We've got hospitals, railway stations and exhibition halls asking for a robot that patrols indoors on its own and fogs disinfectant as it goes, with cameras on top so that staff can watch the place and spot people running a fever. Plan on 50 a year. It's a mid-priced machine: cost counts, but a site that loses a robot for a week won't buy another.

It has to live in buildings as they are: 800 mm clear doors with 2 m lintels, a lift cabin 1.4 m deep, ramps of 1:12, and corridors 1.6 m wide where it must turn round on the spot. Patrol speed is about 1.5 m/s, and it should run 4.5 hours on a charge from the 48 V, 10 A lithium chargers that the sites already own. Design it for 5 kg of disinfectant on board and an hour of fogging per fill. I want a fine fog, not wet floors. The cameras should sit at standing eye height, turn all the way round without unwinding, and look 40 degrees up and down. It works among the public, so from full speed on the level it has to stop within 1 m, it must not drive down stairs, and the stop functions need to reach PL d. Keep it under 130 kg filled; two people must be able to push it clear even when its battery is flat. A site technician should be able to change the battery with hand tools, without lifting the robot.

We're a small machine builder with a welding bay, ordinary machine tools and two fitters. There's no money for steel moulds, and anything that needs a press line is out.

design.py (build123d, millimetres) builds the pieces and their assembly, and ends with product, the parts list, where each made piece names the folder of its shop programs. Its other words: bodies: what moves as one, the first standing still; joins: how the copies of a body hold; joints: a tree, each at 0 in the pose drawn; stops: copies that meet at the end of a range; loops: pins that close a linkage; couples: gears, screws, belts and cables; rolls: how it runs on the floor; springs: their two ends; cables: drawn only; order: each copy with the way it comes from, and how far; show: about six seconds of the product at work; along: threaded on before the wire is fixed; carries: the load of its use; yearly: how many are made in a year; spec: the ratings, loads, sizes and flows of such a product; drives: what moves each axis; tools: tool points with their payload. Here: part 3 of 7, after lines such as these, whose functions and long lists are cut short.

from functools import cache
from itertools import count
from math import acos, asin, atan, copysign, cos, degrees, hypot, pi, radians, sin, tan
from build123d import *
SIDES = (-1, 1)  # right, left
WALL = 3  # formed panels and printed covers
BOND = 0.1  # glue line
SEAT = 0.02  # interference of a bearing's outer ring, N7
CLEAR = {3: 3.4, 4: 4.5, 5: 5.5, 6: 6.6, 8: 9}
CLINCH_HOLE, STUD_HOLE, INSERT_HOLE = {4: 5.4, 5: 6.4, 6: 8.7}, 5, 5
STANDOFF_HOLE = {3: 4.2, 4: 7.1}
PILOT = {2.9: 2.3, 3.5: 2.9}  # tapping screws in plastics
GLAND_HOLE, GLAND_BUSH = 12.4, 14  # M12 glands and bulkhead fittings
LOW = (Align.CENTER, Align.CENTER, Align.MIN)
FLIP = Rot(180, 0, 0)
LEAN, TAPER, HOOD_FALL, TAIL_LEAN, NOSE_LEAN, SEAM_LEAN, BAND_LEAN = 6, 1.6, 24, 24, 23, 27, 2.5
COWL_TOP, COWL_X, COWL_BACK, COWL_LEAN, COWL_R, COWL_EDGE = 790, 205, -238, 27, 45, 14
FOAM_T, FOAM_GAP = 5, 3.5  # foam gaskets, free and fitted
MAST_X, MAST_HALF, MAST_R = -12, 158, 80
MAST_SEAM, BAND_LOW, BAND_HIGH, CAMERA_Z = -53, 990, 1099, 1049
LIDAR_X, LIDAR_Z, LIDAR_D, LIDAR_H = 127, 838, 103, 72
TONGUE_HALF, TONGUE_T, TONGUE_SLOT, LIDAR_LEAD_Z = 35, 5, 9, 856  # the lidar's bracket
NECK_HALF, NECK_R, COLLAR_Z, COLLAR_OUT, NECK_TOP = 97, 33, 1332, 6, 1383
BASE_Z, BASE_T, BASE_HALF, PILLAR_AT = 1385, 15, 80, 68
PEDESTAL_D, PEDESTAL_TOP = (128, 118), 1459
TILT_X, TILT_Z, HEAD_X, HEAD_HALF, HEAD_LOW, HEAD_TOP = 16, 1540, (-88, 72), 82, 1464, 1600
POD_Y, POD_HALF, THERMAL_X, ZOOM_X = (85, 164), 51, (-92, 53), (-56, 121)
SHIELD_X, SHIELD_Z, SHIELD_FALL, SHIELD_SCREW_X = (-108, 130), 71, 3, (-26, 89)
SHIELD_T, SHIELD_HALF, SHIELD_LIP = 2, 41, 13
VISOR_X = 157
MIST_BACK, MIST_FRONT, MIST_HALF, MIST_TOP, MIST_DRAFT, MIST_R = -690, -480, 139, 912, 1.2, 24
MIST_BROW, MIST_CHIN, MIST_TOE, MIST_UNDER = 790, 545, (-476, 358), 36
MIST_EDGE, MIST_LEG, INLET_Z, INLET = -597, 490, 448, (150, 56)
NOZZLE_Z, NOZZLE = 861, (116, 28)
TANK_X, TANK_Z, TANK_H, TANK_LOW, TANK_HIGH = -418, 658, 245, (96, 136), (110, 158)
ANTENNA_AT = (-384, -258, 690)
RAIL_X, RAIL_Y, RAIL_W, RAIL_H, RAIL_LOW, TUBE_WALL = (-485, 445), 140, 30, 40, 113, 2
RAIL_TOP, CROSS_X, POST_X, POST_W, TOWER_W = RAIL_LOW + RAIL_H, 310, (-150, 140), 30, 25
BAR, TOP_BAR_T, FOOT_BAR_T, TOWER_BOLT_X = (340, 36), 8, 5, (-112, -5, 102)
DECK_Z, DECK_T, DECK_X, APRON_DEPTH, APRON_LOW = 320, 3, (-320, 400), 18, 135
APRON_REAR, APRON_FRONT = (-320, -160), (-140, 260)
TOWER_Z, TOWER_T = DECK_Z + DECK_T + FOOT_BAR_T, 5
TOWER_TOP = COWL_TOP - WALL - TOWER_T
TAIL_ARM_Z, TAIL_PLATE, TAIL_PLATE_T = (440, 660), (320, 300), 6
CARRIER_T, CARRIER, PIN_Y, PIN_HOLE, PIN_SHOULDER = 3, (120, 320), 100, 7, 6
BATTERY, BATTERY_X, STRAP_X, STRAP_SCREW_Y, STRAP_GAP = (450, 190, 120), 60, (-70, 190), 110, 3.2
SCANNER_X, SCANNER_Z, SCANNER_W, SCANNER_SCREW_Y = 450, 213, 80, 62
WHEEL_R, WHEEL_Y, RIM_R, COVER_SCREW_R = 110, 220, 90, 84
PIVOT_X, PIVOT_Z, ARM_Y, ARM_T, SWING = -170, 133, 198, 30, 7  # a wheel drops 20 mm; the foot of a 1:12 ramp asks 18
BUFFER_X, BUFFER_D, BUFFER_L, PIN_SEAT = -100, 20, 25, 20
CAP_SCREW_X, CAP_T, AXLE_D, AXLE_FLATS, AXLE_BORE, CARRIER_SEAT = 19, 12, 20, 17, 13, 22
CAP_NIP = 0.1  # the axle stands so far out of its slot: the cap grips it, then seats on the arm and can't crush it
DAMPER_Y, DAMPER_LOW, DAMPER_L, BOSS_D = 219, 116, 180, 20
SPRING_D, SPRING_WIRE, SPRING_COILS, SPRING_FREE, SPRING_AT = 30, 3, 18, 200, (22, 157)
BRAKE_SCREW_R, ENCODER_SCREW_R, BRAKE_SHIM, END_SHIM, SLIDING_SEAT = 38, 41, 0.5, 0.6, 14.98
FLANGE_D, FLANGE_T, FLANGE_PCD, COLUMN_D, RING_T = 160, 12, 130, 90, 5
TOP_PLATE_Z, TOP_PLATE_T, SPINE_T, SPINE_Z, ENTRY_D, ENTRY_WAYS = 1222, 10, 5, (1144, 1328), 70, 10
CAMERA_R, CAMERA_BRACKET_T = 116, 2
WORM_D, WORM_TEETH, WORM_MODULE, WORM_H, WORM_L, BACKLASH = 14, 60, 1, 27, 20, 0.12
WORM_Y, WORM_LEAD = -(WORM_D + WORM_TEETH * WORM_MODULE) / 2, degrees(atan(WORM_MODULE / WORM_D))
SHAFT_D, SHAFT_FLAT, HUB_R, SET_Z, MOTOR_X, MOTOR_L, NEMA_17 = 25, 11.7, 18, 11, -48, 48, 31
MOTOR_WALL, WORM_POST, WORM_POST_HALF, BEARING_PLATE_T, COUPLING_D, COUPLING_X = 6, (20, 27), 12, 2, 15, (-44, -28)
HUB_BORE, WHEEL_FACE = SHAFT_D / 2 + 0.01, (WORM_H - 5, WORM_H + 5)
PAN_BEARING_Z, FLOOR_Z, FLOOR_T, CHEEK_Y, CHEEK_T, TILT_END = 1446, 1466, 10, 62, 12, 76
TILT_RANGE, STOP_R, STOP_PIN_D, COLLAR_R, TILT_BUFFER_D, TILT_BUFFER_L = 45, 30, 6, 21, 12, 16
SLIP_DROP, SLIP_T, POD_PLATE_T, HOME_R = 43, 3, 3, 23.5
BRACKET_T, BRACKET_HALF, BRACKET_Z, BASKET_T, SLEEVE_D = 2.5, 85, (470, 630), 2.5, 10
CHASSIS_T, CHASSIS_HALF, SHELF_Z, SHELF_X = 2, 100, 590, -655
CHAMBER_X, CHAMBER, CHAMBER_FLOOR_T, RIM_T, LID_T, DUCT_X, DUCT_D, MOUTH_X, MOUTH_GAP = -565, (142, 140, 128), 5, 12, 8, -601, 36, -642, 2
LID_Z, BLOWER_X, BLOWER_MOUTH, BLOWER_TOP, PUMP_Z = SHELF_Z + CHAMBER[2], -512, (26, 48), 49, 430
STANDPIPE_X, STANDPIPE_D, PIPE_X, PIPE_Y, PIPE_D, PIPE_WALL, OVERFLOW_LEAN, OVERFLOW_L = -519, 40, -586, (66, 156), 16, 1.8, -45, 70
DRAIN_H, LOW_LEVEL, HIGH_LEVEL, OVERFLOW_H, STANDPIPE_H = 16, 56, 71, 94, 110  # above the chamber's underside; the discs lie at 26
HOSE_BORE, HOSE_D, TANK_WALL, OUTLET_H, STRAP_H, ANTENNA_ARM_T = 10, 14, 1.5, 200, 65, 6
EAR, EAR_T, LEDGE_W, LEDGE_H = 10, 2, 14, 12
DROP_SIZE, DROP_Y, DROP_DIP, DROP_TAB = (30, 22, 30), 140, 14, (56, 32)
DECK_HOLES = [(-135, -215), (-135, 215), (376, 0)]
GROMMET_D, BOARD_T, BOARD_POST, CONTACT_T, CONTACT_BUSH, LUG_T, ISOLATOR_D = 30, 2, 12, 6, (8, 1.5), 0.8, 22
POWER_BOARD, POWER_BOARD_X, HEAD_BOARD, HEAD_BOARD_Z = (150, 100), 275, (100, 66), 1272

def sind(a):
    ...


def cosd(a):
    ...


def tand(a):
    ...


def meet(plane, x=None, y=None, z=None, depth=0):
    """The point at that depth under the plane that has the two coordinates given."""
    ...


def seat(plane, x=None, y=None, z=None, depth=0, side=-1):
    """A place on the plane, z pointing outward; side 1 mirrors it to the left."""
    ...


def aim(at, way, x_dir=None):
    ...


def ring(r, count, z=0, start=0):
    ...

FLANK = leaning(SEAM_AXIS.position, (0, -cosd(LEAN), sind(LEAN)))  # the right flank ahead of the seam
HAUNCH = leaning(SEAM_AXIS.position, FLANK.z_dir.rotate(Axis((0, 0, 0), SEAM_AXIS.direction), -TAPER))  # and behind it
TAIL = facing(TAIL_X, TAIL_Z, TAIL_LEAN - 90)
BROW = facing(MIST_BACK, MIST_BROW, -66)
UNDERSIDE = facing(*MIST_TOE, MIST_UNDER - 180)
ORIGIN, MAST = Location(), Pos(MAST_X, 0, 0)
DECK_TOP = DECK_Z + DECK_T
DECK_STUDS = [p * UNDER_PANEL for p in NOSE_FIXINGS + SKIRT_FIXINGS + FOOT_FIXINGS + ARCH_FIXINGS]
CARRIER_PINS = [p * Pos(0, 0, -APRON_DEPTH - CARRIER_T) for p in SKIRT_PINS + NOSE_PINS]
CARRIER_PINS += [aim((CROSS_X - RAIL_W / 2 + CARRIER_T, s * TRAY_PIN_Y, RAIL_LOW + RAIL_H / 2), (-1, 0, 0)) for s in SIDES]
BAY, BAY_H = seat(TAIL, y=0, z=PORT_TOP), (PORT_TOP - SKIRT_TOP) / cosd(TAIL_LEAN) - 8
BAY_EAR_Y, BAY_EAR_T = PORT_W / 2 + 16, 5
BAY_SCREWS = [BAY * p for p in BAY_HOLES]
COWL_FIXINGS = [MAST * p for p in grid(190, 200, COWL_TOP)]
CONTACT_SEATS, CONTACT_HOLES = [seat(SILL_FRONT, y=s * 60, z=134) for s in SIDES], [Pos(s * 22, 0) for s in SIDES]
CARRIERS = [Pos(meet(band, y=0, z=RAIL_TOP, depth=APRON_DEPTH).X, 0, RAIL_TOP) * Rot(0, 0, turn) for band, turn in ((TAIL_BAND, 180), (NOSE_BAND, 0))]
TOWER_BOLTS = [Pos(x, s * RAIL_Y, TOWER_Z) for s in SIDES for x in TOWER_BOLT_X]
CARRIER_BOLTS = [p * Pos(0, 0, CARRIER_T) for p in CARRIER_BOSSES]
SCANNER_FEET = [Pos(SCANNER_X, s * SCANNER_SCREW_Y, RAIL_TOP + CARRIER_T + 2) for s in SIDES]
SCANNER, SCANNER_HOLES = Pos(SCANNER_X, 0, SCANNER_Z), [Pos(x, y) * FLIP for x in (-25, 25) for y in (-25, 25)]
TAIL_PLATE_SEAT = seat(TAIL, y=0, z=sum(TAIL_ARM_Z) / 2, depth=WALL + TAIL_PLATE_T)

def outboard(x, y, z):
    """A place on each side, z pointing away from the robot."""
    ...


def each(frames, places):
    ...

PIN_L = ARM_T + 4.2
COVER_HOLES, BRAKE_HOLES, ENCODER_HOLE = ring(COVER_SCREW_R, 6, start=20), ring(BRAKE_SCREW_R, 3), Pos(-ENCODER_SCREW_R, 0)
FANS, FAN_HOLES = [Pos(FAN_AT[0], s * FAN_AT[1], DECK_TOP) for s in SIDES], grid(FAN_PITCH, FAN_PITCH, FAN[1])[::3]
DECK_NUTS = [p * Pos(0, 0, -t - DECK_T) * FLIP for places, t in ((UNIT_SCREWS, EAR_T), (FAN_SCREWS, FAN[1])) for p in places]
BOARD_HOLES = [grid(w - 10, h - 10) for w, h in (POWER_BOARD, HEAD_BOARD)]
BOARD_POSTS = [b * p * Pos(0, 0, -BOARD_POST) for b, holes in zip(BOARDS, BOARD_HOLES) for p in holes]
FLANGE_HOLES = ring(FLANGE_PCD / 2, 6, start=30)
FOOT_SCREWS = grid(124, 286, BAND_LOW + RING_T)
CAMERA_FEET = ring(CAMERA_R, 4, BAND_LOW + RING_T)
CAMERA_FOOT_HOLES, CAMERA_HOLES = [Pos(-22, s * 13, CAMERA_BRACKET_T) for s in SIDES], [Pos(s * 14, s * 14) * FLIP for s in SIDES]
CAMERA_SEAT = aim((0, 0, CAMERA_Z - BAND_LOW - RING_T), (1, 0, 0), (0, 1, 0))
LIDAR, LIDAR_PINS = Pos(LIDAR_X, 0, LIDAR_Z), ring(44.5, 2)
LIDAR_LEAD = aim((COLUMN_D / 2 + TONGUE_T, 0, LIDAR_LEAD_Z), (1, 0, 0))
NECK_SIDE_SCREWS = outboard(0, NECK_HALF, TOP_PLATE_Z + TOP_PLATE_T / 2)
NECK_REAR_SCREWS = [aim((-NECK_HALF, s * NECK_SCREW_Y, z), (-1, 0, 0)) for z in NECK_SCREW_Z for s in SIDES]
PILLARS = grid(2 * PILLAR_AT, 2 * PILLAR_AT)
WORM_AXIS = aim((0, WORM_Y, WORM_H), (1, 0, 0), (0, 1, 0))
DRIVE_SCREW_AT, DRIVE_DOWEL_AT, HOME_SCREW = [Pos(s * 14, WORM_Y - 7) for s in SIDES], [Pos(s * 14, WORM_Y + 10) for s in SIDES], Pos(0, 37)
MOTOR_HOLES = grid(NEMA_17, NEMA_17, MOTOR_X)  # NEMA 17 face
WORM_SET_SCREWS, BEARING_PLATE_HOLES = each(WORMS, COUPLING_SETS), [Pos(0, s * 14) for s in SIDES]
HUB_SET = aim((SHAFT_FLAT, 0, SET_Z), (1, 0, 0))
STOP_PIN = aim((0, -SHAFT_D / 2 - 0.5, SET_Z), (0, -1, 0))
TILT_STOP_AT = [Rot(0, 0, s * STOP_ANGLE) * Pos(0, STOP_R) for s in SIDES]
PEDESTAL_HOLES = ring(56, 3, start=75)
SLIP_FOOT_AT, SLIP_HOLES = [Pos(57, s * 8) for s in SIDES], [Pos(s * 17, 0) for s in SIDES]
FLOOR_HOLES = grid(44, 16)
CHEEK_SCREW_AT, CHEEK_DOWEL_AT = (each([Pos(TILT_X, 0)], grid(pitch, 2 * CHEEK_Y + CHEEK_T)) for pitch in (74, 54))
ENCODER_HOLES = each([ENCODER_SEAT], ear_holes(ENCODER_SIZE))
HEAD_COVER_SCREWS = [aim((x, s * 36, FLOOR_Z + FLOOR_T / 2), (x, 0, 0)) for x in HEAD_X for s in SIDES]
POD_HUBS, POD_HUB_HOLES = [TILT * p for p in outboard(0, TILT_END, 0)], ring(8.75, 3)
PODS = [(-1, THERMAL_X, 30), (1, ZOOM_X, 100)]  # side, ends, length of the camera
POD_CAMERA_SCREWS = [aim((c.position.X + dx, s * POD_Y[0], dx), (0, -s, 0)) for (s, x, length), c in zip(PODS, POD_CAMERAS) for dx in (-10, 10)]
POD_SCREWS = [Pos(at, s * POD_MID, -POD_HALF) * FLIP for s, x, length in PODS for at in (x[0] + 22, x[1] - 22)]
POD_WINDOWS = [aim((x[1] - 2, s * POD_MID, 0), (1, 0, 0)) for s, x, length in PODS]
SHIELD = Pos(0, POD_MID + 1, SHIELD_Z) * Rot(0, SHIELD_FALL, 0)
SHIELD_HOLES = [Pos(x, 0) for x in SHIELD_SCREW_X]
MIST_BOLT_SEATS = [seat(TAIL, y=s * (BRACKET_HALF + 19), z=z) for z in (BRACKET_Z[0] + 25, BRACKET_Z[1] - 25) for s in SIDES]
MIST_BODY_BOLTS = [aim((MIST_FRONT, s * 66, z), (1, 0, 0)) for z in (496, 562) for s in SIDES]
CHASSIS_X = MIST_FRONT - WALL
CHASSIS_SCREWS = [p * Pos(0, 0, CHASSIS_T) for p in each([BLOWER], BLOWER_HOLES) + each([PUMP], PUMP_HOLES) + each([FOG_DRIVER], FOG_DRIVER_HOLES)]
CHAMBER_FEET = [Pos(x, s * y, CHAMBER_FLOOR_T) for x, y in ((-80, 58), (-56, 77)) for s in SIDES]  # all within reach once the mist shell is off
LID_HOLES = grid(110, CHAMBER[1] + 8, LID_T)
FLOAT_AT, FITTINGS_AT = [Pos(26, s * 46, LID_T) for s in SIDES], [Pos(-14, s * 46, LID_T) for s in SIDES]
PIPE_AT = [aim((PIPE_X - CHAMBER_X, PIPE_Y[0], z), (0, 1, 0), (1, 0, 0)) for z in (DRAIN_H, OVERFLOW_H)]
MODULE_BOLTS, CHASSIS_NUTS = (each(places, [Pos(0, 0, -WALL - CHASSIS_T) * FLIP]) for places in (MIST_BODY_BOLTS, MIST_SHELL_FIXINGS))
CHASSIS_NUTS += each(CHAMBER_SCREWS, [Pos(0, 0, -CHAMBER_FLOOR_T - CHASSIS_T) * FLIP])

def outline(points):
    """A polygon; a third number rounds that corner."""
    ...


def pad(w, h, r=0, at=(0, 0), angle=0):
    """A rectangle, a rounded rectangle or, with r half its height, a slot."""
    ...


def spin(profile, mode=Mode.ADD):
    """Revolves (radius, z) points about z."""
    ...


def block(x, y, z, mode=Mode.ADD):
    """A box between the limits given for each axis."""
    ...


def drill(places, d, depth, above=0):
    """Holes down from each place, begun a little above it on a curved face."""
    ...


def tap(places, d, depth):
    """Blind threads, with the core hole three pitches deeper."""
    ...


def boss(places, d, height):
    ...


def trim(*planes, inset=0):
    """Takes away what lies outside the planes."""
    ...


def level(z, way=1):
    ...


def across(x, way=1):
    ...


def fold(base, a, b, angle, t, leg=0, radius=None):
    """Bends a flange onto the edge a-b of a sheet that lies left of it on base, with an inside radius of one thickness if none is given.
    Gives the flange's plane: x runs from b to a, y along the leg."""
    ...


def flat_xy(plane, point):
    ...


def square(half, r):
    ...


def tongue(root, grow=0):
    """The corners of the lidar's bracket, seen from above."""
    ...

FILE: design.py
def hat(width, span, height, screw_y, t=2):
    """A strap over a span, with a foot each side; its top is at that height."""
    top = Plane.XY.offset(height - t)
    extrude(top * pad(width, span - 2 * t), t)
    for s in SIDES:
        leg = fold(top, (s * width / 2, s * (span / 2 - t)), (-s * width / 2, s * (span / 2 - t)), -90, t, height - 4 * t)
        fold(leg, (width, height - 4 * t), (0, height - 4 * t), 90, t, screw_y + 10 - span / 2 - 2 * t)
        drill([Pos(0, s * screw_y, t)], CLEAR[5], t)


def make_battery_strap():
    with BuildPart() as part:
        hat(30, BATTERY[1] + 4, BATTERY[2] + STRAP_GAP + 2, STRAP_SCREW_Y)
    return part.part


def make_scanner_bracket():
    height = SCANNER_Z - RAIL_TOP - CARRIER_T
    with BuildPart() as part:
        hat(SCANNER_W - 10, SCANNER_W + 12, height, SCANNER_SCREW_Y)
        drill([Pos(0, 0, height - 2) * p for p in SCANNER_HOLES], CLEAR[4], 2)
    return part.part


def make_bumper_carrier():
    """Lies across the rails at each end and backs the shell behind its bumper; the front one is welded, the rear one bolted."""
    edge, half, home = -2 * CARRIER_T * tand(45 + BAND_LEAN / 2), CARRIER[1] / 2, CARRIERS[1].inverse()
    with BuildPart() as part:
        extrude(outline([(edge, -half), (edge, half), (-CARRIER[0], half, 6), (-CARRIER[0], -half, 6)]), CARRIER_T)
        fold(Plane.XY, (edge, -half), (edge, half), 90 + BAND_LEAN, CARRIER_T, 56)
        drill([home * p * FLIP for p in CARRIER_PINS[2:4]], PIN_HOLE, CARRIER_T)
        drill([CARRIERS[0].inverse() * p for p in CARRIER_BOLTS], CLEAR[8], CARRIER_T)
        drill([home * p * Pos(0, 0, -2) for p in SCANNER_FEET], CLINCH_HOLE[5], CARRIER_T)
        for s in SIDES:
            extrude(pad(60, 36, 8, (-62, s * 94)), CARRIER_T, mode=Mode.SUBTRACT)
    return part.part


def make_deck():
    """The electronics tray; its aprons carry the side panels. In the robot's own coordinates."""
    base, edges = Plane.XY.offset(DECK_Z), []
    for flank, ends in ((HAUNCH, APRON_REAR), (FLANK, APRON_FRONT)):
        angle = degrees(acos(flank.z_dir.Z))
        back = 2 * DECK_T * tand(angle / 2)
        inward = Vector(-flank.z_dir.X, -flank.z_dir.Y).normalized() * back
        edges.append((angle, back, *[tuple(meet(flank, x=x, z=DECK_TOP, depth=APRON_DEPTH) + inward)[:2] for x in ends]))
    a, b, c, d = *edges[0][2:], *edges[1][2:]
    right = [a, b, (b[0], b[1] + 12), (c[0], b[1] + 12), c, d, (DECK_X[1], -170)]
    with BuildPart() as part:
        extrude(base * outline(right + [(x, -y) for x, y in right[::-1]]), DECK_T)
        for angle, back, p, q in edges:
            leg = round((DECK_TOP - APRON_LOW) / sind(angle) - back)
            for start, end in ((p, q), ((q[0], -q[1]), (p[0], -p[1]))):
                fold(base, start, end, -angle, DECK_T, leg)
        for y in (-DROP_Y, DROP_Y):  # the drop sensors' tabs
            fold(base, *[(DECK_X[1], y + s * DROP_TAB[0] / 2) for s in SIDES], -90 - DROP_DIP, DECK_T, DROP_TAB[1])
        drill([p * FLIP for p in DECK_STUDS], STANDOFF_HOLE[4], DECK_T)
        drill([p * Pos(0, 0, -FOOT_BAR_T) for p in TOWER_BOLTS], CLEAR[8], DECK_T)
        drill(DECK_NUTS, CLINCH_HOLE[4], DECK_T)
        drill([p * FLIP for p in BOARD_POSTS[:4]], STANDOFF_HOLE[3], DECK_T)
        for p in FANS:  # finger guards
            for k, length in enumerate((50, 68, 74, 74, 68, 50)):
                extrude(p * pad(length, 8, 4, (0, 11.5 * (k - 2.5))), -DECK_T, mode=Mode.SUBTRACT)
        drill([Pos(x, y, DECK_TOP) for x, y in DECK_HOLES], GROMMET_D, DECK_T)
    return part.part


def make_tower_plate():
    """About the mast's axis."""
    with BuildPart() as part:
        extrude(pad(POST_X[1] - POST_X[0] + 36, 2 * RAIL_Y + 36, 6, (sum(POST_X) / 2 - MAST_X, 0)), TOWER_T)
        drill([p * FLIP for p in FLANGE_HOLES], CLEAR[8], TOWER_T)
        drill([FLIP], ENTRY_D, TOWER_T)
        drill([Pos(-MAST_X, 0, TOWER_T - COWL_TOP) * p for p in COWL_FIXINGS], 4, TOWER_T)
        for k in range(4):
            extrude(Rot(0, 0, 90 * k) * pad(36, 90, 10, (114, 0)), TOWER_T, mode=Mode.SUBTRACT)
    return part.part


def make_tail_plate():
    """Lies inside the tail and carries the mist module; two legs reach down to the socket bay."""
    home, (half, top) = TAIL_PLATE_SEAT.inverse(), (side / 2 for side in TAIL_PLATE)
    inner, foot = BAY_EAR_Y - 9, (home * BAY * Pos(0, -BAY_H)).position.Y
    right = [(half, top, 10), (half, foot, 4), (inner, foot, 4), (inner, -top, 10)]
    with BuildPart() as part:
        extrude(outline([*right, *[(-x, y, r) for x, y, r in right[::-1]]]), TAIL_PLATE_T)
        extrude(pad(160, 220, 20), TAIL_PLATE_T, mode=Mode.SUBTRACT)
        drill([home * p for p in MIST_BOLT_SEATS], 6, WALL + TAIL_PLATE_T)
        drill([home * p for p in BAY_SCREWS], 4, BAY_EAR_T + TAIL_PLATE_T)
    return part.part


# Suspension and hub wheels

def make_swing_arm():
    """About its pivot: x forward, y up. Each arm is sprung on its own, so that a bump under one wheel leaves the other its load."""
    axle, drop, eye = -PIVOT_X, WHEEL_R - PIVOT_Z, (POST_X[1] - PIVOT_X, DAMPER_LOW - PIVOT_Z)
    stop, under = BUFFER_X - PIVOT_X, WHEEL_R - PIVOT_Z - AXLE_D / 2 + CAP_NIP
    half = AXLE_FLATS / 2 + 0.03
    with BuildPart() as part:
        extrude(outline([(-20, -20, 18), (-20, 20, 18), (stop, 27, 80), (axle + 60, 6, 80), (eye[0] + 14, eye[1] + 14, 13), (eye[0] + 14, eye[1] - 14, 13), (axle + 40, under, 40),
                         (axle + half, under), (axle + half, drop + AXLE_D / 2, 4.2), (axle - half, drop + AXLE_D / 2, 4.2), (axle - half, under), (axle - 50, under, 40)]), ARM_T / 2, both=True)
        extrude(pad(2 * stop * sind(SWING) + BUFFER_D, BUFFER_D + 1, BUFFER_D, (stop, 0), 90), ARM_T, both=True, mode=Mode.SUBTRACT)
        extrude(pad(40, 22, 11, (stop + 46, -4)), ARM_T, both=True, mode=Mode.SUBTRACT)
        drill([Pos(0, 0, ARM_T / 2)], 20, ARM_T)
        drill([Pos(*eye, ARM_T / 2)], 8, ARM_T)
        tap([aim((axle + s * CAP_SCREW_X, under, 0), (0, -1, 0)) for s in SIDES], 8, 19)
    return part.part


def make_axle_cap():
    with BuildPart() as part:
        extrude(pad(2 * CAP_SCREW_X + 34, ARM_T, 4), CAP_T)
        drill([Pos(s * CAP_SCREW_X, 0, CAP_T) for s in SIDES], CLEAR[8], CAP_T)
    return part.part


def make_pivot_pin():
    with BuildPart() as part:
        r = 7.98
        spin([(4.25, -PIN_SEAT), (r - 0.5, -PIN_SEAT), (r, 0.5 - PIN_SEAT), (r, PIN_L), (13, PIN_L), (13, PIN_L + 4.5), (12.5, PIN_L + 5), (4.25, PIN_L + 5)])
    return part.part


def make_spring():
    with BuildPart() as part:
        Cylinder(SPRING_D / 2, SPRING_AT[1] - SPRING_AT[0], align=LOW)
        Cylinder(SPRING_D / 2 - SPRING_WIRE, SPRING_AT[1] - SPRING_AT[0], align=LOW, mode=Mode.SUBTRACT)
    return part.part


AXLE_END, AXLE_OUTLET = ARM_Y - ARM_T / 2 - WHEEL_Y, aim((0, 12.5, 22), (0, 1, 0))  # the leads come out here


def make_axle():
    """The wheel's pieces share one origin, on the axle at the wheel's inner face."""
    r, knurl = AXLE_D / 2, CARRIER_SEAT / 2 + 0.04  # the stator carrier is pressed over this knurl
    with BuildPart() as part:
        spin([(0, AXLE_END), (r - 1, AXLE_END), (r, AXLE_END + 1), (r, 13), (12.5, 13), (12.5, 31), (knurl, 31), (knurl, 42.5), (10.5, 43), (10, 43), (10, 44.5 - END_SHIM),
              (SLIDING_SEAT / 2, 44.5 - END_SHIM), (SLIDING_SEAT / 2, 53), (7, 53.5), (0, 53.5)])
        drill([Pos(0, 0, AXLE_END) * FLIP], AXLE_BORE, 27 - AXLE_END)
        drill([AXLE_OUTLET], 9, 12.5, 1)
        for s in SIDES:
            block((s * AXLE_FLATS / 2, s * AXLE_D), (-r, r), (AXLE_END, AXLE_END + ARM_T), Mode.SUBTRACT)
    return part.part

def make_stator_carrier():
    r, bore = 49.96, CARRIER_SEAT / 2  # the stator is bonded on
    with BuildPart() as part:
        spin([(47, 15), (52, 15), (52, 17), (r, 17), (r, 35.5), (49.5, 36), (18, 36), (18, 43), (bore, 43), (bore, 31.5), (bore + 0.5, 31), (47, 31)])
        drill([p * Pos(0, 0, 36) for p in BRAKE_HOLES], CLEAR[4], 5)
        drill([ENCODER_HOLE * Pos(0, 0, 36)], 3, 5)
        drill([Pos(0, 24, 36)], 10, 5)  # for the leads
    return part.part


def make_wheel_rim():
    with BuildPart() as part:
        spin([(18, -5), (26, -5), (30, 7), (RIM_R - 1, 7), (RIM_R, 8), (RIM_R, 50), (78.7, 50), (78, 49), (78, 17), (75, 17), (75, 13), (21.5, 13), (21 - SEAT / 2, 12.5), (21 - SEAT / 2, 1), (17.5, 1), (17.5, -4.5)])
        tap([p * Pos(0, 0, 50) for p in COVER_HOLES], 4, 10)
        drill([p * Pos(0, 0, 13) for p in BRAKE_HOLES], CLEAR[4], 6)
    return part.part


def make_wheel_cover():
    r = 77.97
    with BuildPart() as part:
        spin([(0, 58), (12, 58), (14, 55.5), (70, 55.5), (78, 52.5), (RIM_R - 1.5, 52.5), (RIM_R - 0.5, 51.5), (RIM_R - 0.5, 50), (r, 50), (r, 48.5), (76.8, 48.5), (76.8, 46.5), (r, 46.5), (r, 45), (r - 0.5, 44.5),
              (16.5, 44.5), (16 - SEAT / 2, 45), (16 - SEAT / 2, 53.5), (12, 53.5), (12, 53.9), (7.25, 53.9), (7.25, 54.5), (0, 54.5)])
        drill([p * Pos(0, 0, 52.5) for p in COVER_HOLES], CLEAR[4], 2.5)
    return part.part


# Mast, about its axis

def make_mast_flange():
    with BuildPart() as part:
        Cylinder(FLANGE_D / 2, FLANGE_T, align=LOW)
        drill([FLIP], COLUMN_D - 10, FLANGE_T)
        drill([p * FLIP for p in FLANGE_HOLES], 8, FLANGE_T)
    return part.part


COLUMN_Z = TOWER_TOP + TOWER_T + FLANGE_T
COLUMN_LEADS = outboard(0, COLUMN_D / 2, CAMERA_Z - COLUMN_Z)  # the ring cameras'


def make_column():
    with BuildPart() as part:
        spin([(COLUMN_D / 2 - 3, 0), (COLUMN_D / 2, 0), (COLUMN_D / 2, TOP_PLATE_Z - COLUMN_Z), (COLUMN_D / 2 - 3, TOP_PLATE_Z - COLUMN_Z)])
        drill(COLUMN_LEADS, 14, 10, 1)
        drill([Pos(0, 0, -COLUMN_Z) * LIDAR_LEAD], 10, 12)
    return part.part


def make_lidar_bracket():
    """Its upright is welded to the column, and closes the window in the foot's throat."""
    t, base = TONGUE_T, Plane.XY.offset(LIDAR_Z - TONGUE_T)
    radius = 1.5 * t
    root, high = COLUMN_D / 2 + t + radius, LIDAR_H + 10 - radius
    with BuildPart() as part:
        extrude(base * outline(tongue(root)), t)
        upright = fold(base, (root, TONGUE_HALF), (root, -TONGUE_HALF), 90, t, radius=radius)
        extrude(upright * outline([(0, 0), (2 * TONGUE_HALF, 0), (2 * TONGUE_HALF + 25, 10), (2 * TONGUE_HALF + 25, high, 4), (-25, high, 4), (-25, 10)]), t)
        drill([MAST.inverse() * LIDAR], CLEAR[6], t)
        drill(each([MAST.inverse() * LIDAR], LIDAR_PINS), 3.98, t)
        drill([LIDAR_LEAD], 10, t)
    return part.part


def make_ring_plate():
    with BuildPart() as part:
        extrude(square(MAST_HALF - WALL - 1.5, MAST_R - WALL - 1.5), RING_T)
        drill([FLIP], COLUMN_D + 0.2, RING_T)
        drill([p * FLIP for p in ring(118, 4, start=45)], 70, RING_T)
        drill([Pos(0, 0, -BAND_LOW) * p for p in FOOT_SCREWS], CLEAR[4], RING_T)
        drill([Pos(0, 0, -BAND_LOW - CAMERA_BRACKET_T) * p for p in each(CAMERA_FEET, CAMERA_FOOT_HOLES)], 4, RING_T)
    return part.part


def make_top_plate():
    inner = NECK_HALF - WALL
    with BuildPart() as part:
        extrude(pad(2 * (inner - SPINE_T), 2 * inner, NECK_R - WALL), TOP_PLATE_T)
        drill([FLIP], ENTRY_D, TOP_PLATE_T)
        drill([p * FLIP for p in PILLARS], CLEAR[8], TOP_PLATE_T)
        tap([Pos(0, 0, -TOP_PLATE_Z) * p * Pos(0, 0, -WALL) for p in NECK_SIDE_SCREWS], 4, 10)
    return part.part


SPINE = aim((WALL - NECK_HALF, 0, sum(SPINE_Z) / 2), (1, 0, 0), (0, 1, 0))


def make_spine():
    """Stands inside the neck's back and carries it and the head board."""
    with BuildPart() as part:
        extrude(pad(HEAD_BOARD[0] + 16, SPINE_Z[1] - SPINE_Z[0], 6), SPINE_T)
        drill([SPINE.inverse() * p for p in NECK_REAR_SCREWS], 4, WALL + SPINE_T)
        drill([(MAST * SPINE).inverse() * p * FLIP for p in BOARD_POSTS[4:]], STANDOFF_HOLE[3], SPINE_T)
    return part.part


def make_pillar():
    length = BASE_Z - TOP_PLATE_Z - TOP_PLATE_T
    with BuildPart() as part:
        spin([(0, 0), (7.5, 0), (8, 0.5), (8, length - 0.5), (7.5, length), (0, length)])
        tap([FLIP, Pos(0, 0, length)], 8, 18)
    return part.part


def make_camera_bracket():
    t, half = CAMERA_BRACKET_T, 22
    with BuildPart() as part:
        extrude(outline([(-2 * t, -half), (-2 * t, half), (-32, half, 3), (-32, -half, 3)]), t)
        fold(Plane.XY, (-2 * t, -half), (-2 * t, half), 90, t, 72)
        drill(CAMERA_FOOT_HOLES, CLEAR[4], t)
        drill([CAMERA_SEAT * p * FLIP for p in CAMERA_HOLES], CLEAR[3], t)
        drill([CAMERA_SEAT], 14, t)
    return part.part


# Pan-tilt head

def drive_plate_holes():
    """Bearing seat, and the holes for the worm bracket and the home switch, in a plate that lies under z = 0."""
    drill([ORIGIN], 37 - SEAT, 7)
    drill([ORIGIN], 32, BASE_T)
    drill(DRIVE_DOWEL_AT, 2.98, BASE_T)
    drill(DRIVE_SCREW_AT, 4, BASE_T)
    drill([HOME_SCREW], 3, BASE_T)


def make_head_base():
    """Upside down, as the pan drive is laid out."""
    with BuildPart() as part:
        extrude(square(BASE_HALF, 12), -BASE_T)
        drive_plate_holes()
        drill([Pos(0, 0, -BASE_T) * FLIP], 96, 3)
        drill(PILLARS, CLEAR[8], BASE_T)
        drill(PEDESTAL_HOLES, CLEAR[5], BASE_T)
        drill(SLIP_FOOT_AT, 4, BASE_T)
    return part.part


def make_pedestal():
    """From the base's top face."""
    top, seat_z = PEDESTAL_TOP - BASE_Z - BASE_T, PAN_BEARING_Z - BASE_Z - BASE_T
    with BuildPart() as part:
        spin([(45, -2.5), (47.47, -2.5), (47.97, -2), (47.97, 0), (PEDESTAL_D[0] / 2, 0), (PEDESTAL_D[0] / 2, 12), (PEDESTAL_D[1] / 2, top - 3), (PEDESTAL_D[1] / 2 - 3, top), (19.5, top), (19, top - 0.5),
              (19, seat_z + 8), (18.5 - SEAT / 2, seat_z + 7.5), (18.5 - SEAT / 2, seat_z), (16, seat_z), (16, seat_z - 5), (45, seat_z - 5)])
        tap([FLIP * p for p in PEDESTAL_HOLES], 5, 12)
    return part.part


def make_visor():
    """Shades the dome camera; the two front bolts of the base hold it."""
    half = [(PILLAR_AT - 11, BASE_HALF, 6), (PILLAR_AT - 11, 40), (PILLAR_AT, 28)]
    with BuildPart() as part:
        extrude(outline([(VISOR_X, -45, 25), (VISOR_X, 45, 25), (BASE_HALF + 10, BASE_HALF), *half, *[(p[0], -p[1], *p[2:]) for p in half[::-1]], (BASE_HALF + 10, -BASE_HALF)]), 2)
        drill([p * FLIP for p in PILLARS[2:]], CLEAR[8], 2)
    return part.part


def make_pan_shaft():
    """From the base's underside."""
    r, low, neck, top = SHAFT_D / 2, -WORM_H - 7, PAN_BEARING_Z + 7 - BASE_Z, FLOOR_Z - BASE_Z
    with BuildPart() as part:
        spin([(6.5, low), (r - 0.5, low), (r, low + 0.5), (r, neck), (13.5, neck), (14, neck + 0.5), (14, top - 5.5), (29, top - 5.5), (29, top), (9.98, top), (9.98, top + 2.5), (9.5, top + 3), (6.5, top + 3)])
        block((SHAFT_FLAT, r), (-r, r), (-SET_Z - 6, -SET_Z + 6), Mode.SUBTRACT)
        drill([p * Pos(0, 0, top) for p in FLOOR_HOLES], 4, 5.5)
    return part.part


def make_tilt_shaft():
    r = SHAFT_D / 2
    with BuildPart() as part:
        spin([(5, -TILT_END), (r - 0.5, -TILT_END), (r, 0.5 - TILT_END), (r, TILT_END - 0.5), (r - 0.5, TILT_END), (5, TILT_END)])
        for s in SIDES:
            block((SHAFT_FLAT, r), (-r, r), (s * (CHEEK_Y - SET_Z - 6), s * (CHEEK_Y - SET_Z + 6)), Mode.SUBTRACT)
        drill([aim((0, r, 0), (0, 1, 0))], 10, r, 1)  # the cameras' cables enter here
        tap(each([Pos(0, 0, TILT_END), Pos(0, 0, -TILT_END) * FLIP], POD_HUB_HOLES), 3, 11)
    return part.part


def worm_hub(r=HUB_R):
    """A hub on the 25 mm shaft whose nose bears on a bearing's inner ring."""
    return [(SHAFT_D / 2 + 0.5, 0), (14, 0), (14, 1), (r, 1)]


def tooth_ring():
    """Involute teeth of 20 degrees."""
    pitch_r = WORM_TEETH * WORM_MODULE / 2
    base_r = pitch_r * cosd(20)
    involute = lambda r: tan(acos(base_r / r)) - acos(base_r / r)
    radii = [pitch_r + k * WORM_MODULE for k in (-1.25, 0, 1)]
    halves = [degrees((pi * WORM_MODULE / 2 - BACKLASH) / (2 * pitch_r) + involute(pitch_r) - involute(r)) for r in radii]
    with BuildSketch() as sketch:
        with BuildLine():
            for k in range(WORM_TEETH):
                flank = lambda s, n=k: [(r * cosd(360 * n / WORM_TEETH + s * h), r * sind(360 * n / WORM_TEETH + s * h)) for r, h in zip(radii, halves)]
                ThreePointArc(*flank(-1))
                Line(flank(-1)[2], flank(1)[2])
                ThreePointArc(*flank(1)[::-1])
                Line(flank(1)[0], flank(-1, k + 1)[0])
        make_face()
    return sketch.sketch


def make_worm_wheel():
    (low, high), bore = WHEEL_FACE, HUB_BORE
    twist = degrees((high - low) / 2 * tand(WORM_LEAD) / (WORM_TEETH * WORM_MODULE / 2))
    with BuildPart() as part:
        loft([Pos(0, 0, z) * Rot(0, 0, s * twist) * tooth_ring() for z, s in ((low, -1), (high, 1))], ruled=True)
        spin([*worm_hub(), (HUB_R, low), (bore, low), (bore, 0.5)])
        drill([Pos(0, 0, high)], 2 * bore, high)
        drill([HUB_SET * Pos(0, 0, 8)], 5, 10)
        drill([Pos(0, HOME_R, high)], 4.1, high - low)  # for the home switch's magnet
    return part.part


def make_stop_collar():
    bore, high = HUB_BORE, SET_Z + 6
    with BuildPart() as part:
        spin([*worm_hub(COLLAR_R), (COLLAR_R, high - 0.5), (COLLAR_R - 0.5, high), (bore, high), (bore, 0.5)])
        drill([HUB_SET * Pos(0, 0, 11)], 5, 13)
        drill([STOP_PIN * Pos(0, 0, 10)], STOP_PIN_D - 0.03, 12)
    return part.part


WORM_ROOT, WORM_GAP, WORM_PHASE = WORM_D / 2 - 1.25 * WORM_MODULE, 0.75, 0  # the groove's floor: its radius and width
WORM_TIP, WORM_NECK, WORM_RELIEF = WORM_D / 2 + WORM_MODULE, 5.25, 6
WORM_CHAMFER = WORM_TIP - WORM_NECK  # 45 degrees to below the root, so that the thread runs out blunt at both ends
WORM_BLANK = [(0, -35), (2.2, -35), (2.5, -34.7), (2.5, -25.5), (3.5, -25.5), (4, -25), (4, -WORM_POST[0]), (WORM_NECK, -WORM_POST[0]), (WORM_NECK, -WORM_L / 2), (WORM_TIP, WORM_CHAMFER - WORM_L / 2),
              (WORM_TIP, WORM_L / 2 - WORM_CHAMFER), (WORM_NECK, WORM_L / 2), (WORM_NECK, WORM_L / 2 + WORM_RELIEF), (6, WORM_L / 2 + WORM_RELIEF), (6, WORM_POST[1] - 5), (5, WORM_POST[1] - 5),
              (5, WORM_POST[1] - 0.5), (4.5, WORM_POST[1]), (0, WORM_POST[1])]


def make_worm():
    """Right-handed, one start; along z, its middle at the origin."""
    lead, tip = pi * WORM_MODULE, WORM_TIP
    wide = WORM_GAP / 2 + (tip + 0.2 - WORM_ROOT) * tand(20)
    with BuildPart() as groove:
        section = Plane.XZ * outline([(WORM_ROOT, -WORM_GAP / 2), (tip + 0.2, -wide), (tip + 0.2, wide), (WORM_ROOT, WORM_GAP / 2)])
        sweep(section, Edge.make_helix(lead, lead, WORM_ROOT), is_frenet=True)
    with BuildPart() as part:
        spin(WORM_BLANK)
        for k in range(-4, 4):
            add(Pos(0, 0, (k + WORM_PHASE) * lead) * groove.part, mode=Mode.SUBTRACT)
    return part.part


def make_worm_bracket():
    """A wall for the motor and two posts for the worm's bearings; an Oldham coupling lies between motor and worm."""
    (inner, outer), top = WORM_POST, WORM_H + 21
    with BuildPart() as part:
        extrude(outline([(MOTOR_X, WORM_Y - 21), (outer, WORM_Y - 21, 3), (outer, WORM_Y + 16, 3), (MOTOR_X + 15, WORM_Y + 16, 8), (MOTOR_X + 10, WORM_Y + 21), (MOTOR_X, WORM_Y + 21)]), 8)
        block((MOTOR_X, MOTOR_X + MOTOR_WALL), (WORM_Y - 21, WORM_Y + 21), (0, top))
        for s in SIDES:
            block((s * inner, s * outer), (WORM_Y - WORM_POST_HALF, WORM_Y + WORM_POST_HALF), (0, top))
        tip = WORM_AXIS * Pos(0, 0, outer)
        drill([WORM_AXIS * Pos(0, 0, MOTOR_X) * FLIP], 22.05, MOTOR_WALL)  # NEMA 17 pilot
        drill([tip], 19, outer - inner)
        drill([tip], 16 - SEAT / 2, outer + inner + 5)
        drill([tip], 13, 2 * outer)
        drill(each([tip], BEARING_PLATE_HOLES), 3, outer - inner)
        drill([WORM_AXIS * p * FLIP for p in MOTOR_HOLES], CLEAR[3], MOTOR_WALL)
        drill([p * FLIP for p in DRIVE_SCREW_AT], CLEAR[4], 8)
        drill([p * FLIP for p in DRIVE_DOWEL_AT], 3.02, 8)
    return part.part


def make_bearing_plate():
    """Holds the outer ring of the worm's tip bearing against the wheel's thrust."""
    with BuildPart() as part:
        extrude(pad(2 * WORM_POST_HALF - 2, 36, 4), BEARING_PLATE_T)
        drill([FLIP], 15, BEARING_PLATE_T)
        drill([p * FLIP for p in BEARING_PLATE_HOLES], CLEAR[3], BEARING_PLATE_T)
    return part.part


def make_slip_ring_bracket():
    t, half = SLIP_T, 15
    with BuildPart() as part:
        extrude(outline([(45, -half), (66, -half, 3), (66, half, 3), (45, half)]), t)
        riser = fold(Plane.XY, (45, half), (45, -half), 90, t, SLIP_DROP - 3 * t)
        fold(riser, (2 * half, SLIP_DROP - 3 * t), (0, SLIP_DROP - 3 * t), -90, t, 63)
        drill([p * Pos(0, 0, t) for p in SLIP_FOOT_AT], CLEAR[4], t)
        drill([Pos(0, 0, SLIP_DROP + t)], 15, t)
        drill([p * Pos(0, 0, SLIP_DROP + t) for p in SLIP_HOLES], 3, t)
    return part.part


def make_head_floor():
    with BuildPart() as part:
        extrude(pad(HEAD_X[1] - HEAD_X[0] - 2 * WALL, 2 * (HEAD_HALF - WALL) - 0.6, 6, (sum(HEAD_X) / 2, 0)), FLOOR_T)
        drill([FLIP], 20, FLOOR_T)
        drill([p * FLIP for p in FLOOR_HOLES], CLEAR[4], FLOOR_T)
        drill([p * FLIP for p in CHEEK_SCREW_AT], CLEAR[5], FLOOR_T)
        drill([p * FLIP for p in CHEEK_DOWEL_AT], 2.98, FLOOR_T)
        drill(ENCODER_HOLES, 4, EAR_T + FLOOR_T)
        tap([Pos(0, 0, -FLOOR_Z) * p * Pos(0, 0, -WALL) for p in HEAD_COVER_SCREWS], 4, 10)
    return part.part


def make_cheek():
    """About the tilt axis, y up; both cheeks are alike."""
    low = FLOOR_Z + FLOOR_T - TILT_Z
    with BuildPart() as part:
        extrude(outline([(-45, low), (45, low), (45, 10, 30), (25, 46, 15), (-25, 46, 15), (-45, 10, 30)]), -CHEEK_T)
        drive_plate_holes()
        drill(TILT_STOP_AT, 5, CHEEK_T)
        foot = lambda places: [aim((p.position.X - TILT_X, low, -CHEEK_T / 2), (0, -1, 0)) for p in places[::2]]
        tap(foot(CHEEK_SCREW_AT), 5, 12)
        drill(foot(CHEEK_DOWEL_AT), 3.02, 8)
    return part.part


def case(x, y, z, r, inset=0):
    """A box with all its edges rounded."""
    with BuildPart() as body:
        block(*[(min(v) + inset, max(v) - inset) for v in (x, y, z)])
        fillet(body.edges(), r - inset)
    return body.part


def make_head_cover():
    size = HEAD_X, (-HEAD_HALF, HEAD_HALF), (HEAD_LOW - 20, HEAD_TOP)
    with BuildPart() as part:
        add(case(*size, 8))
        add(case(*size, 8, WALL), mode=Mode.SUBTRACT)
        trim(level(HEAD_LOW, -1))
        drill(outboard(TILT_X, HEAD_HALF, TILT_Z), 34, WALL)
        drill(HEAD_COVER_SCREWS, CLEAR[4], WALL)
        drill([aim((HEAD_X[0], y, TILT_Z + z), (-1, 0, 0)) for y, z in ((0, -2), (0, -16), (-30, -16))], 5, WALL)  # breathers
        extrude(across(HEAD_X[0], -1) * pad(14, 5, 2.5, (12, HEAD_LOW + 22), 90), -WALL, mode=Mode.SUBTRACT)
    return part.part


def make_pod_hub():
    length = POD_Y[0] - TILT_END
    with BuildPart() as part:
        spin([(5, 0), (12.52, 0), (12.52, -1.2), (12.8, -1.5), (16, -1.5), (16, length), (5, length)])
        drill([p * Pos(0, 0, length) for p in POD_HUB_HOLES], CLEAR[3], length)
    return part.part


def pod_plate(k):
    """A pod's inner wall, with a flange along its floor. The pods' pieces lie about the middle of the tilt axis."""
    side, x, length = PODS[k]
    t, inner = POD_PLATE_T, POD_HALF - WALL
    wall = Plane((0, side * POD_Y[0], 0), x_dir=(-side, 0, 0), z_dir=(0, side, 0))
    u0, u1 = sorted(-side * v for v in (x[0] + WALL + 0.4, x[1] - WALL - 0.4))
    with BuildPart() as part:
        extrude(wall * outline([(u0, 2 * t - inner), (u1, 2 * t - inner), (u1, inner - 0.4, 4), (u0, inner - 0.4, 4)]), t)
        fold(wall, (u0 + 5, 2 * t - inner), (u1 - 5, 2 * t - inner), 90, t, 48)
        hub = outboard(0, POD_Y[0] + t, 0)[k]
        drill([hub], 10, t)
        drill(each([hub], POD_HUB_HOLES) + POD_CAMERA_SCREWS[2 * k:2 * k + 2], CLEAR[3], t)
        drill(POD_SCREWS[2 * k:2 * k + 2], 3, WALL + t)
    return part.part


def make_thermal_plate():
    return pod_plate(0)


def make_zoom_plate():
    return pod_plate(1)


def pod_shell(k):
    side, x, length = PODS[k]
    size = x, (side * (POD_Y[0] - 20), side * POD_Y[1]), (-POD_HALF, POD_HALF)
    add(case(*size, 6))
    add(case(*size, 6, WALL), mode=Mode.SUBTRACT)
    trim(Plane((0, side * POD_Y[0], 0), z_dir=(0, -side, 0)))
    drill([POD_WINDOWS[k]], 44, WALL)
    drill([POD_WINDOWS[k] * Pos(0, 0, 2)], 50.4, 2)
    drill(POD_SCREWS[2 * k:2 * k + 2], CLEAR[3], WALL)


def make_thermal_pod():
    with BuildPart() as part:
        pod_shell(0)
    return part.part


def make_zoom_pod():
    with BuildPart() as part:
        pod_shell(1)
        for p in SHIELD_HOLES:
            top = SHIELD * p
            boss([top * FLIP], 12, top.position.Z - POD_HALF + 1.5)
            drill([top], PILOT[3.5], 11)
    return part.part


def make_sunshield():
    t, (x0, x1) = SHIELD_T, SHIELD_X
    half, leg = SHIELD_HALF - 2 * t, SHIELD_LIP - 2 * t
    with BuildPart() as part:
        extrude(pad(x1 - x0, 2 * half, at=((x0 + x1) / 2, 0)), t)
        for a, b in (((x0, -half), (x1, -half)), ((x1, half), (x0, half))):
            lip = fold(Plane.XY, a, b, -90, t)
            extrude(lip * outline([(0, 0), (x1 - x0, 0), (x1 - x0, leg, 6), (0, leg, 6)]), t)
        drill([p * FLIP for p in SHIELD_HOLES], CLEAR[4], t)
    return part.part


# Mist module, in the robot's own coordinates

def make_mist_bracket():
    t, (low, high) = BRACKET_T, BRACKET_Z
    web, half, top = across(MIST_FRONT), BRACKET_HALF - 2 * BRACKET_T, TANK_Z - BASKET_T - 2 * BRACKET_T
    with BuildPart() as part:
        extrude(web * outline([(-half, low), (half, low), (half, top), (-half, top)]), t)
        fold(web, (half, top), (-half, top), 90, t, 108)  # the basket's shelf
        for s in SIDES:
            cheek = fold(web, *[(s * half, z) for z in (low, high)[::s]], 90, t)
            at = lambda x, z: flat_xy(cheek, (x, s * BRACKET_HALF, z))
            edge = [at(meet(TAIL, y=0, z=z, depth=-2 * t).X, z) for z in (low, high)]
            root = MIST_FRONT + 2 * t
            extrude(cheek * outline([at(root, low), *edge, at(root, high)]), t)
            for corners in ([(14, 28), (14, 112), (62, 66)], [(26, 144), (104, 144), (74, 86)]):
                extrude(cheek * outline([(*at(root + dx, low + dz), 4) for dx, dz in corners]), t, mode=Mode.SUBTRACT)
            fold(cheek, *edge[::s], -90, t, 30)
        drill(MIST_BOLT_SEATS, CLEAR[6], 0, t)
        drill(MIST_BODY_BOLTS, CLINCH_HOLE[6], 0, t)
    return part.part


BASKET_X, BASKET_HALF, EAR_X = (TANK_X - 56, TANK_X + 56), TANK_HIGH[1] / 2 - 7, (TANK_X + 48, TANK_X + 4)


def make_tank_basket():
    t, half, (x0, x1) = BASKET_T, BASKET_HALF, BASKET_X
    floor = Plane.XY.offset(TANK_Z - t)
    with BuildPart() as part:
        extrude(floor * outline([(x0, -half, 5), (x1, -half), (x1, half), (x0, half, 5)]), t)
        fold(floor, (x1, 3 - half), (x1, half - 3), 90, t, 52)
        for s in SIDES:
            ear = fold(floor, *[(x, s * half) for x in EAR_X[::s]], 90, t, 94)
            for corners in ([(13, 12), (31, 12), (22, 40)], [(8, 88), (36, 88), (22, 56)], [(5, 19), (5, 79), (18, 49)], [(39, 19), (39, 79), (26, 49)]):
                extrude(ear * outline([(*c, 1) for c in corners]), t, mode=Mode.SUBTRACT)
    return part.part


def make_antenna_arm():
    root, (x, y, z) = BASKET_X[1] + 2 * BASKET_T, ANTENNA_AT
    with BuildPart() as part:
        extrude(Plane.XY.offset(z) * outline([(root, -10), (root + 22, -10, 4), (root + 22, -110, 20), (x + 14, -170, 20), (x + 14, y - 13, 8), (x - 14, y - 13, 8), (x - 14, -160, 20), (root, -90, 10)]), -ANTENNA_ARM_T)
        extrude(Plane.XY.offset(z) * pad(60, 12, 6, (x, y + 48), 90), -ANTENNA_ARM_T, mode=Mode.SUBTRACT)
        drill([Pos(x, y, z)], 6, ANTENNA_ARM_T)
    return part.part


def make_mist_chassis():
    t, half, wall = CHASSIS_T, CHASSIS_HALF, across(CHASSIS_X, -1)
    angle = 90 + MIST_UNDER
    low, top = meet(UNDERSIDE, x=CHASSIS_X, y=0, depth=WALL).Z + 2 * t * tand(angle / 2), SHELF_Z - 2 * t
    with BuildPart() as part:
        extrude(wall * outline([(-half, low), (half, low), (half, top), (-half, top)]), t)
        fold(wall, (half, top), (-half, top), 90, t, CHASSIS_X - 2 * t - SHELF_X)
        fold(wall, (-half, low), (half, low), angle, t, 36)
        extrude(Plane.XY.offset(SHELF_Z) * pad(*BLOWER_MOUTH, 3, (BLOWER_X, 0)), -t, mode=Mode.SUBTRACT)
        drill([p * Pos(0, 0, -WALL) for p in MIST_BODY_BOLTS], CLEAR[6], t)
        drill(CHASSIS_NUTS, CLINCH_HOLE[4], t)
        drill(CHASSIS_SCREWS, CLEAR[4], t)
    return part.part


# The fog chamber is welded from polypropylene. The blower's air rises in a standpipe, above the liquid.
# Only the pump fills it. Drain and overflow leave by the left side: the drain ends over the floor behind the bumper, the overflow in a catch bottle.
# The overflow spares the blower if the high float switch fails; a duckbill keeps the fog from it.

def make_fog_chamber():
    """The wall, bent hot round a form; its ends are welded at the front."""
    length, width, height = CHAMBER
    with BuildPart() as part:
        with BuildSketch(Plane.XY.offset(CHAMBER_FLOOR_T)):
            add(pad(length, width, 10))
            add(pad(length - 2 * WALL, width - 2 * WALL, 10 - WALL), mode=Mode.SUBTRACT)
            add(pad(20, BOND, at=(length / 2, 0)), mode=Mode.SUBTRACT)
        extrude(amount=height - RIM_T - CHAMBER_FLOOR_T)
        drill([p * FLIP for p in PIPE_AT], PIPE_D + BOND, 10)
    return part.part


def make_chamber_floor():
    t = CHAMBER_FLOOR_T
    with BuildPart() as part:
        extrude(pad(CHAMBER[0] + 20, CHAMBER[1] + 28, 6, (-7, 0)), t)
        drill([Pos(STANDPIPE_X - CHAMBER_X, 0, t)], STANDPIPE_D - 2 * PIPE_WALL, t)
        drill(CHAMBER_FEET, CLEAR[4], t)
        for p in CHASSIS_SCREWS[4:]:  # clear of the atomiser driver's screws
            extrude(pad(30, 11, 5.5, (p.position.X - CHAMBER_X - 10, p.position.Y)), t, mode=Mode.SUBTRACT)
    return part.part


def chamber_mouth(grow=0):
    return pad(CHAMBER[0] - 18 + 2 * grow, CHAMBER[1] - 18 + 2 * grow, 7 + grow)


def lid_outline():
    return pad(CHAMBER[0], CHAMBER[1] + 20, 6)


def make_chamber_rim():
    """Its top is z = 0; the lid lands on it round the gasket."""
    with BuildPart() as part:
        extrude(lid_outline(), -RIM_T)
        extrude(chamber_mouth(), -RIM_T, mode=Mode.SUBTRACT)
        extrude(chamber_mouth(6), -FOAM_GAP, mode=Mode.SUBTRACT)
        drill([p * Pos(0, 0, -LID_T) for p in LID_HOLES], INSERT_HOLE, RIM_T)
    return part.part


def make_chamber_gasket():
    with BuildPart() as part:
        extrude(chamber_mouth(5.7), FOAM_T)
        extrude(chamber_mouth(), FOAM_T, mode=Mode.SUBTRACT)
    return part.part


def make_standpipe():
    return sleeve(STANDPIPE_D - 2 * PIPE_WALL, STANDPIPE_D, 0, STANDPIPE_H - CHAMBER_FLOOR_T)


def make_chamber_pipe():
    return sleeve(PIPE_D - 2 * PIPE_WALL, PIPE_D, 0, PIPE_Y[1] - PIPE_Y[0])


def make_atomiser_post():
    with BuildPart() as part:
        Cylinder(5, 16, align=LOW)
        drill([Pos(0, 0, 16)], PILOT[3.5], 13)
    return part.part


def make_blower_gasket():
    with BuildPart() as part:
        extrude(pad(*[side + 10 for side in BLOWER_MOUTH], 5), FOAM_T)
        extrude(pad(*BLOWER_MOUTH, 3), FOAM_T, mode=Mode.SUBTRACT)
    return part.part


def make_chamber_lid():
    with BuildPart() as part:
        extrude(lid_outline(), LID_T)
        drill([Pos(DUCT_X - CHAMBER_X, 0, LID_T)], DUCT_D + 8, LID_T)
        drill(LID_HOLES, CLEAR[4], LID_T)
        drill(FLOAT_AT, 8.4, LID_T)
        drill(FITTINGS_AT, GLAND_HOLE, LID_T)
    return part.part


def make_splash_baffle():
    """Hangs from the lid under the outlet; about the outlet's axis."""
    drop = 32
    base = Plane.XY.offset(-drop)
    with BuildPart() as part:
        extrude(base * outline([(22, -30), (22, 30), (-14, 30, 4), (-14, -30, 4)]), WALL)
        fold(base, (22, -30), (22, 30), 90, WALL, drop - 2 * WALL)
    return part.part


def make_fog_duct():
    """Plugs into the lid's grommet, and fans out to the nozzle."""
    mouth = lambda x, w, h: across(x, -1) * pad(w, h, h / 2 - 0.5, (0, NOZZLE_Z))
    foot, w, h = Pos(DUCT_X, 0, LID_Z - 2), *[side - 0.4 + 2 * MOUTH_GAP for side in NOZZLE]
    rise = NOZZLE_Z - LID_Z
    with BuildPart() as part:
        for t, mode in ((2, Mode.ADD), (0, Mode.SUBTRACT)):
            with Locations(foot):
                Cylinder(DUCT_D / 2 + t, rise + t + 11, align=LOW, mode=mode)
            socket = [mouth(MOUTH_X + back, w + 2 * (t + flare), h + 2 * (t + flare)) for back, flare in ((14, 0), (2, 0), (0, 1.2))]
            loft([mouth(DUCT_X + t, DUCT_D - 4 + 2 * t, h - 7 + 2 * t), *socket], ruled=True, mode=mode)
            if t:
                boss([foot * Pos(0, 0, LID_T + 3.5)], DUCT_D + 12, 2)
    return part.part


def oval(grow, x=MIST_BACK - 5):
    """The nozzle's section."""
    return across(x, -1) * pad(NOZZLE[0] + 2 * grow, NOZZLE[1] + 2 * grow, NOZZLE[1], (0, NOZZLE_Z))


def make_nozzle():
    with BuildPart() as part:
        extrude(oval(4), -70)
        trim(BROW.offset(BOND).reverse())
        extrude(oval(-0.2), MIST_BACK - 5 - MOUTH_X - 10)
        trim(BROW.offset(2.5))
        extrude(oval(-2.2), -70, mode=Mode.SUBTRACT)
        extrude(Plane(meet(BROW, y=0, z=NOZZLE_Z + 3), x_dir=BROW.y_dir, z_dir=BROW.z_dir) * pad(2, NOZZLE[0] - 4), -18)  # the vane lifts the plume
    return part.part


INLET_SEAT = seat(UNDERSIDE, y=0, z=INLET_Z - 10) * Pos(0, 0, BOND)

def make_inlet_grille():
    with BuildPart() as part:
        loft([pad(200, 150, 14), Plane.XY.offset(6) * pad(190, 140, 10)])
        extrude(pad(INLET[0], 110, 8), 3, mode=Mode.SUBTRACT)
        for k in range(-4, 5):
            extrude(pad(INLET[0] - 10, 5, 2.5, (0, 11 * k)), 6, mode=Mode.SUBTRACT)
    return part.part


# Electrics

def make_charging_contact():
    with BuildPart() as part:
        extrude(pad(70, 24, 4), CONTACT_T)
        drill([p * FLIP for p in CONTACT_HOLES], 4, CONTACT_T)
    return part.part


def board(size, holes):
    with BuildPart() as part:
        extrude(pad(*size), BOARD_T)
        drill([p * FLIP for p in holes], 3.2, BOARD_T)
    return part.part


def make_power_board():
    return board(POWER_BOARD, BOARD_HOLES[0])


def make_head_board():
    return board(HEAD_BOARD, BOARD_HOLES[1])
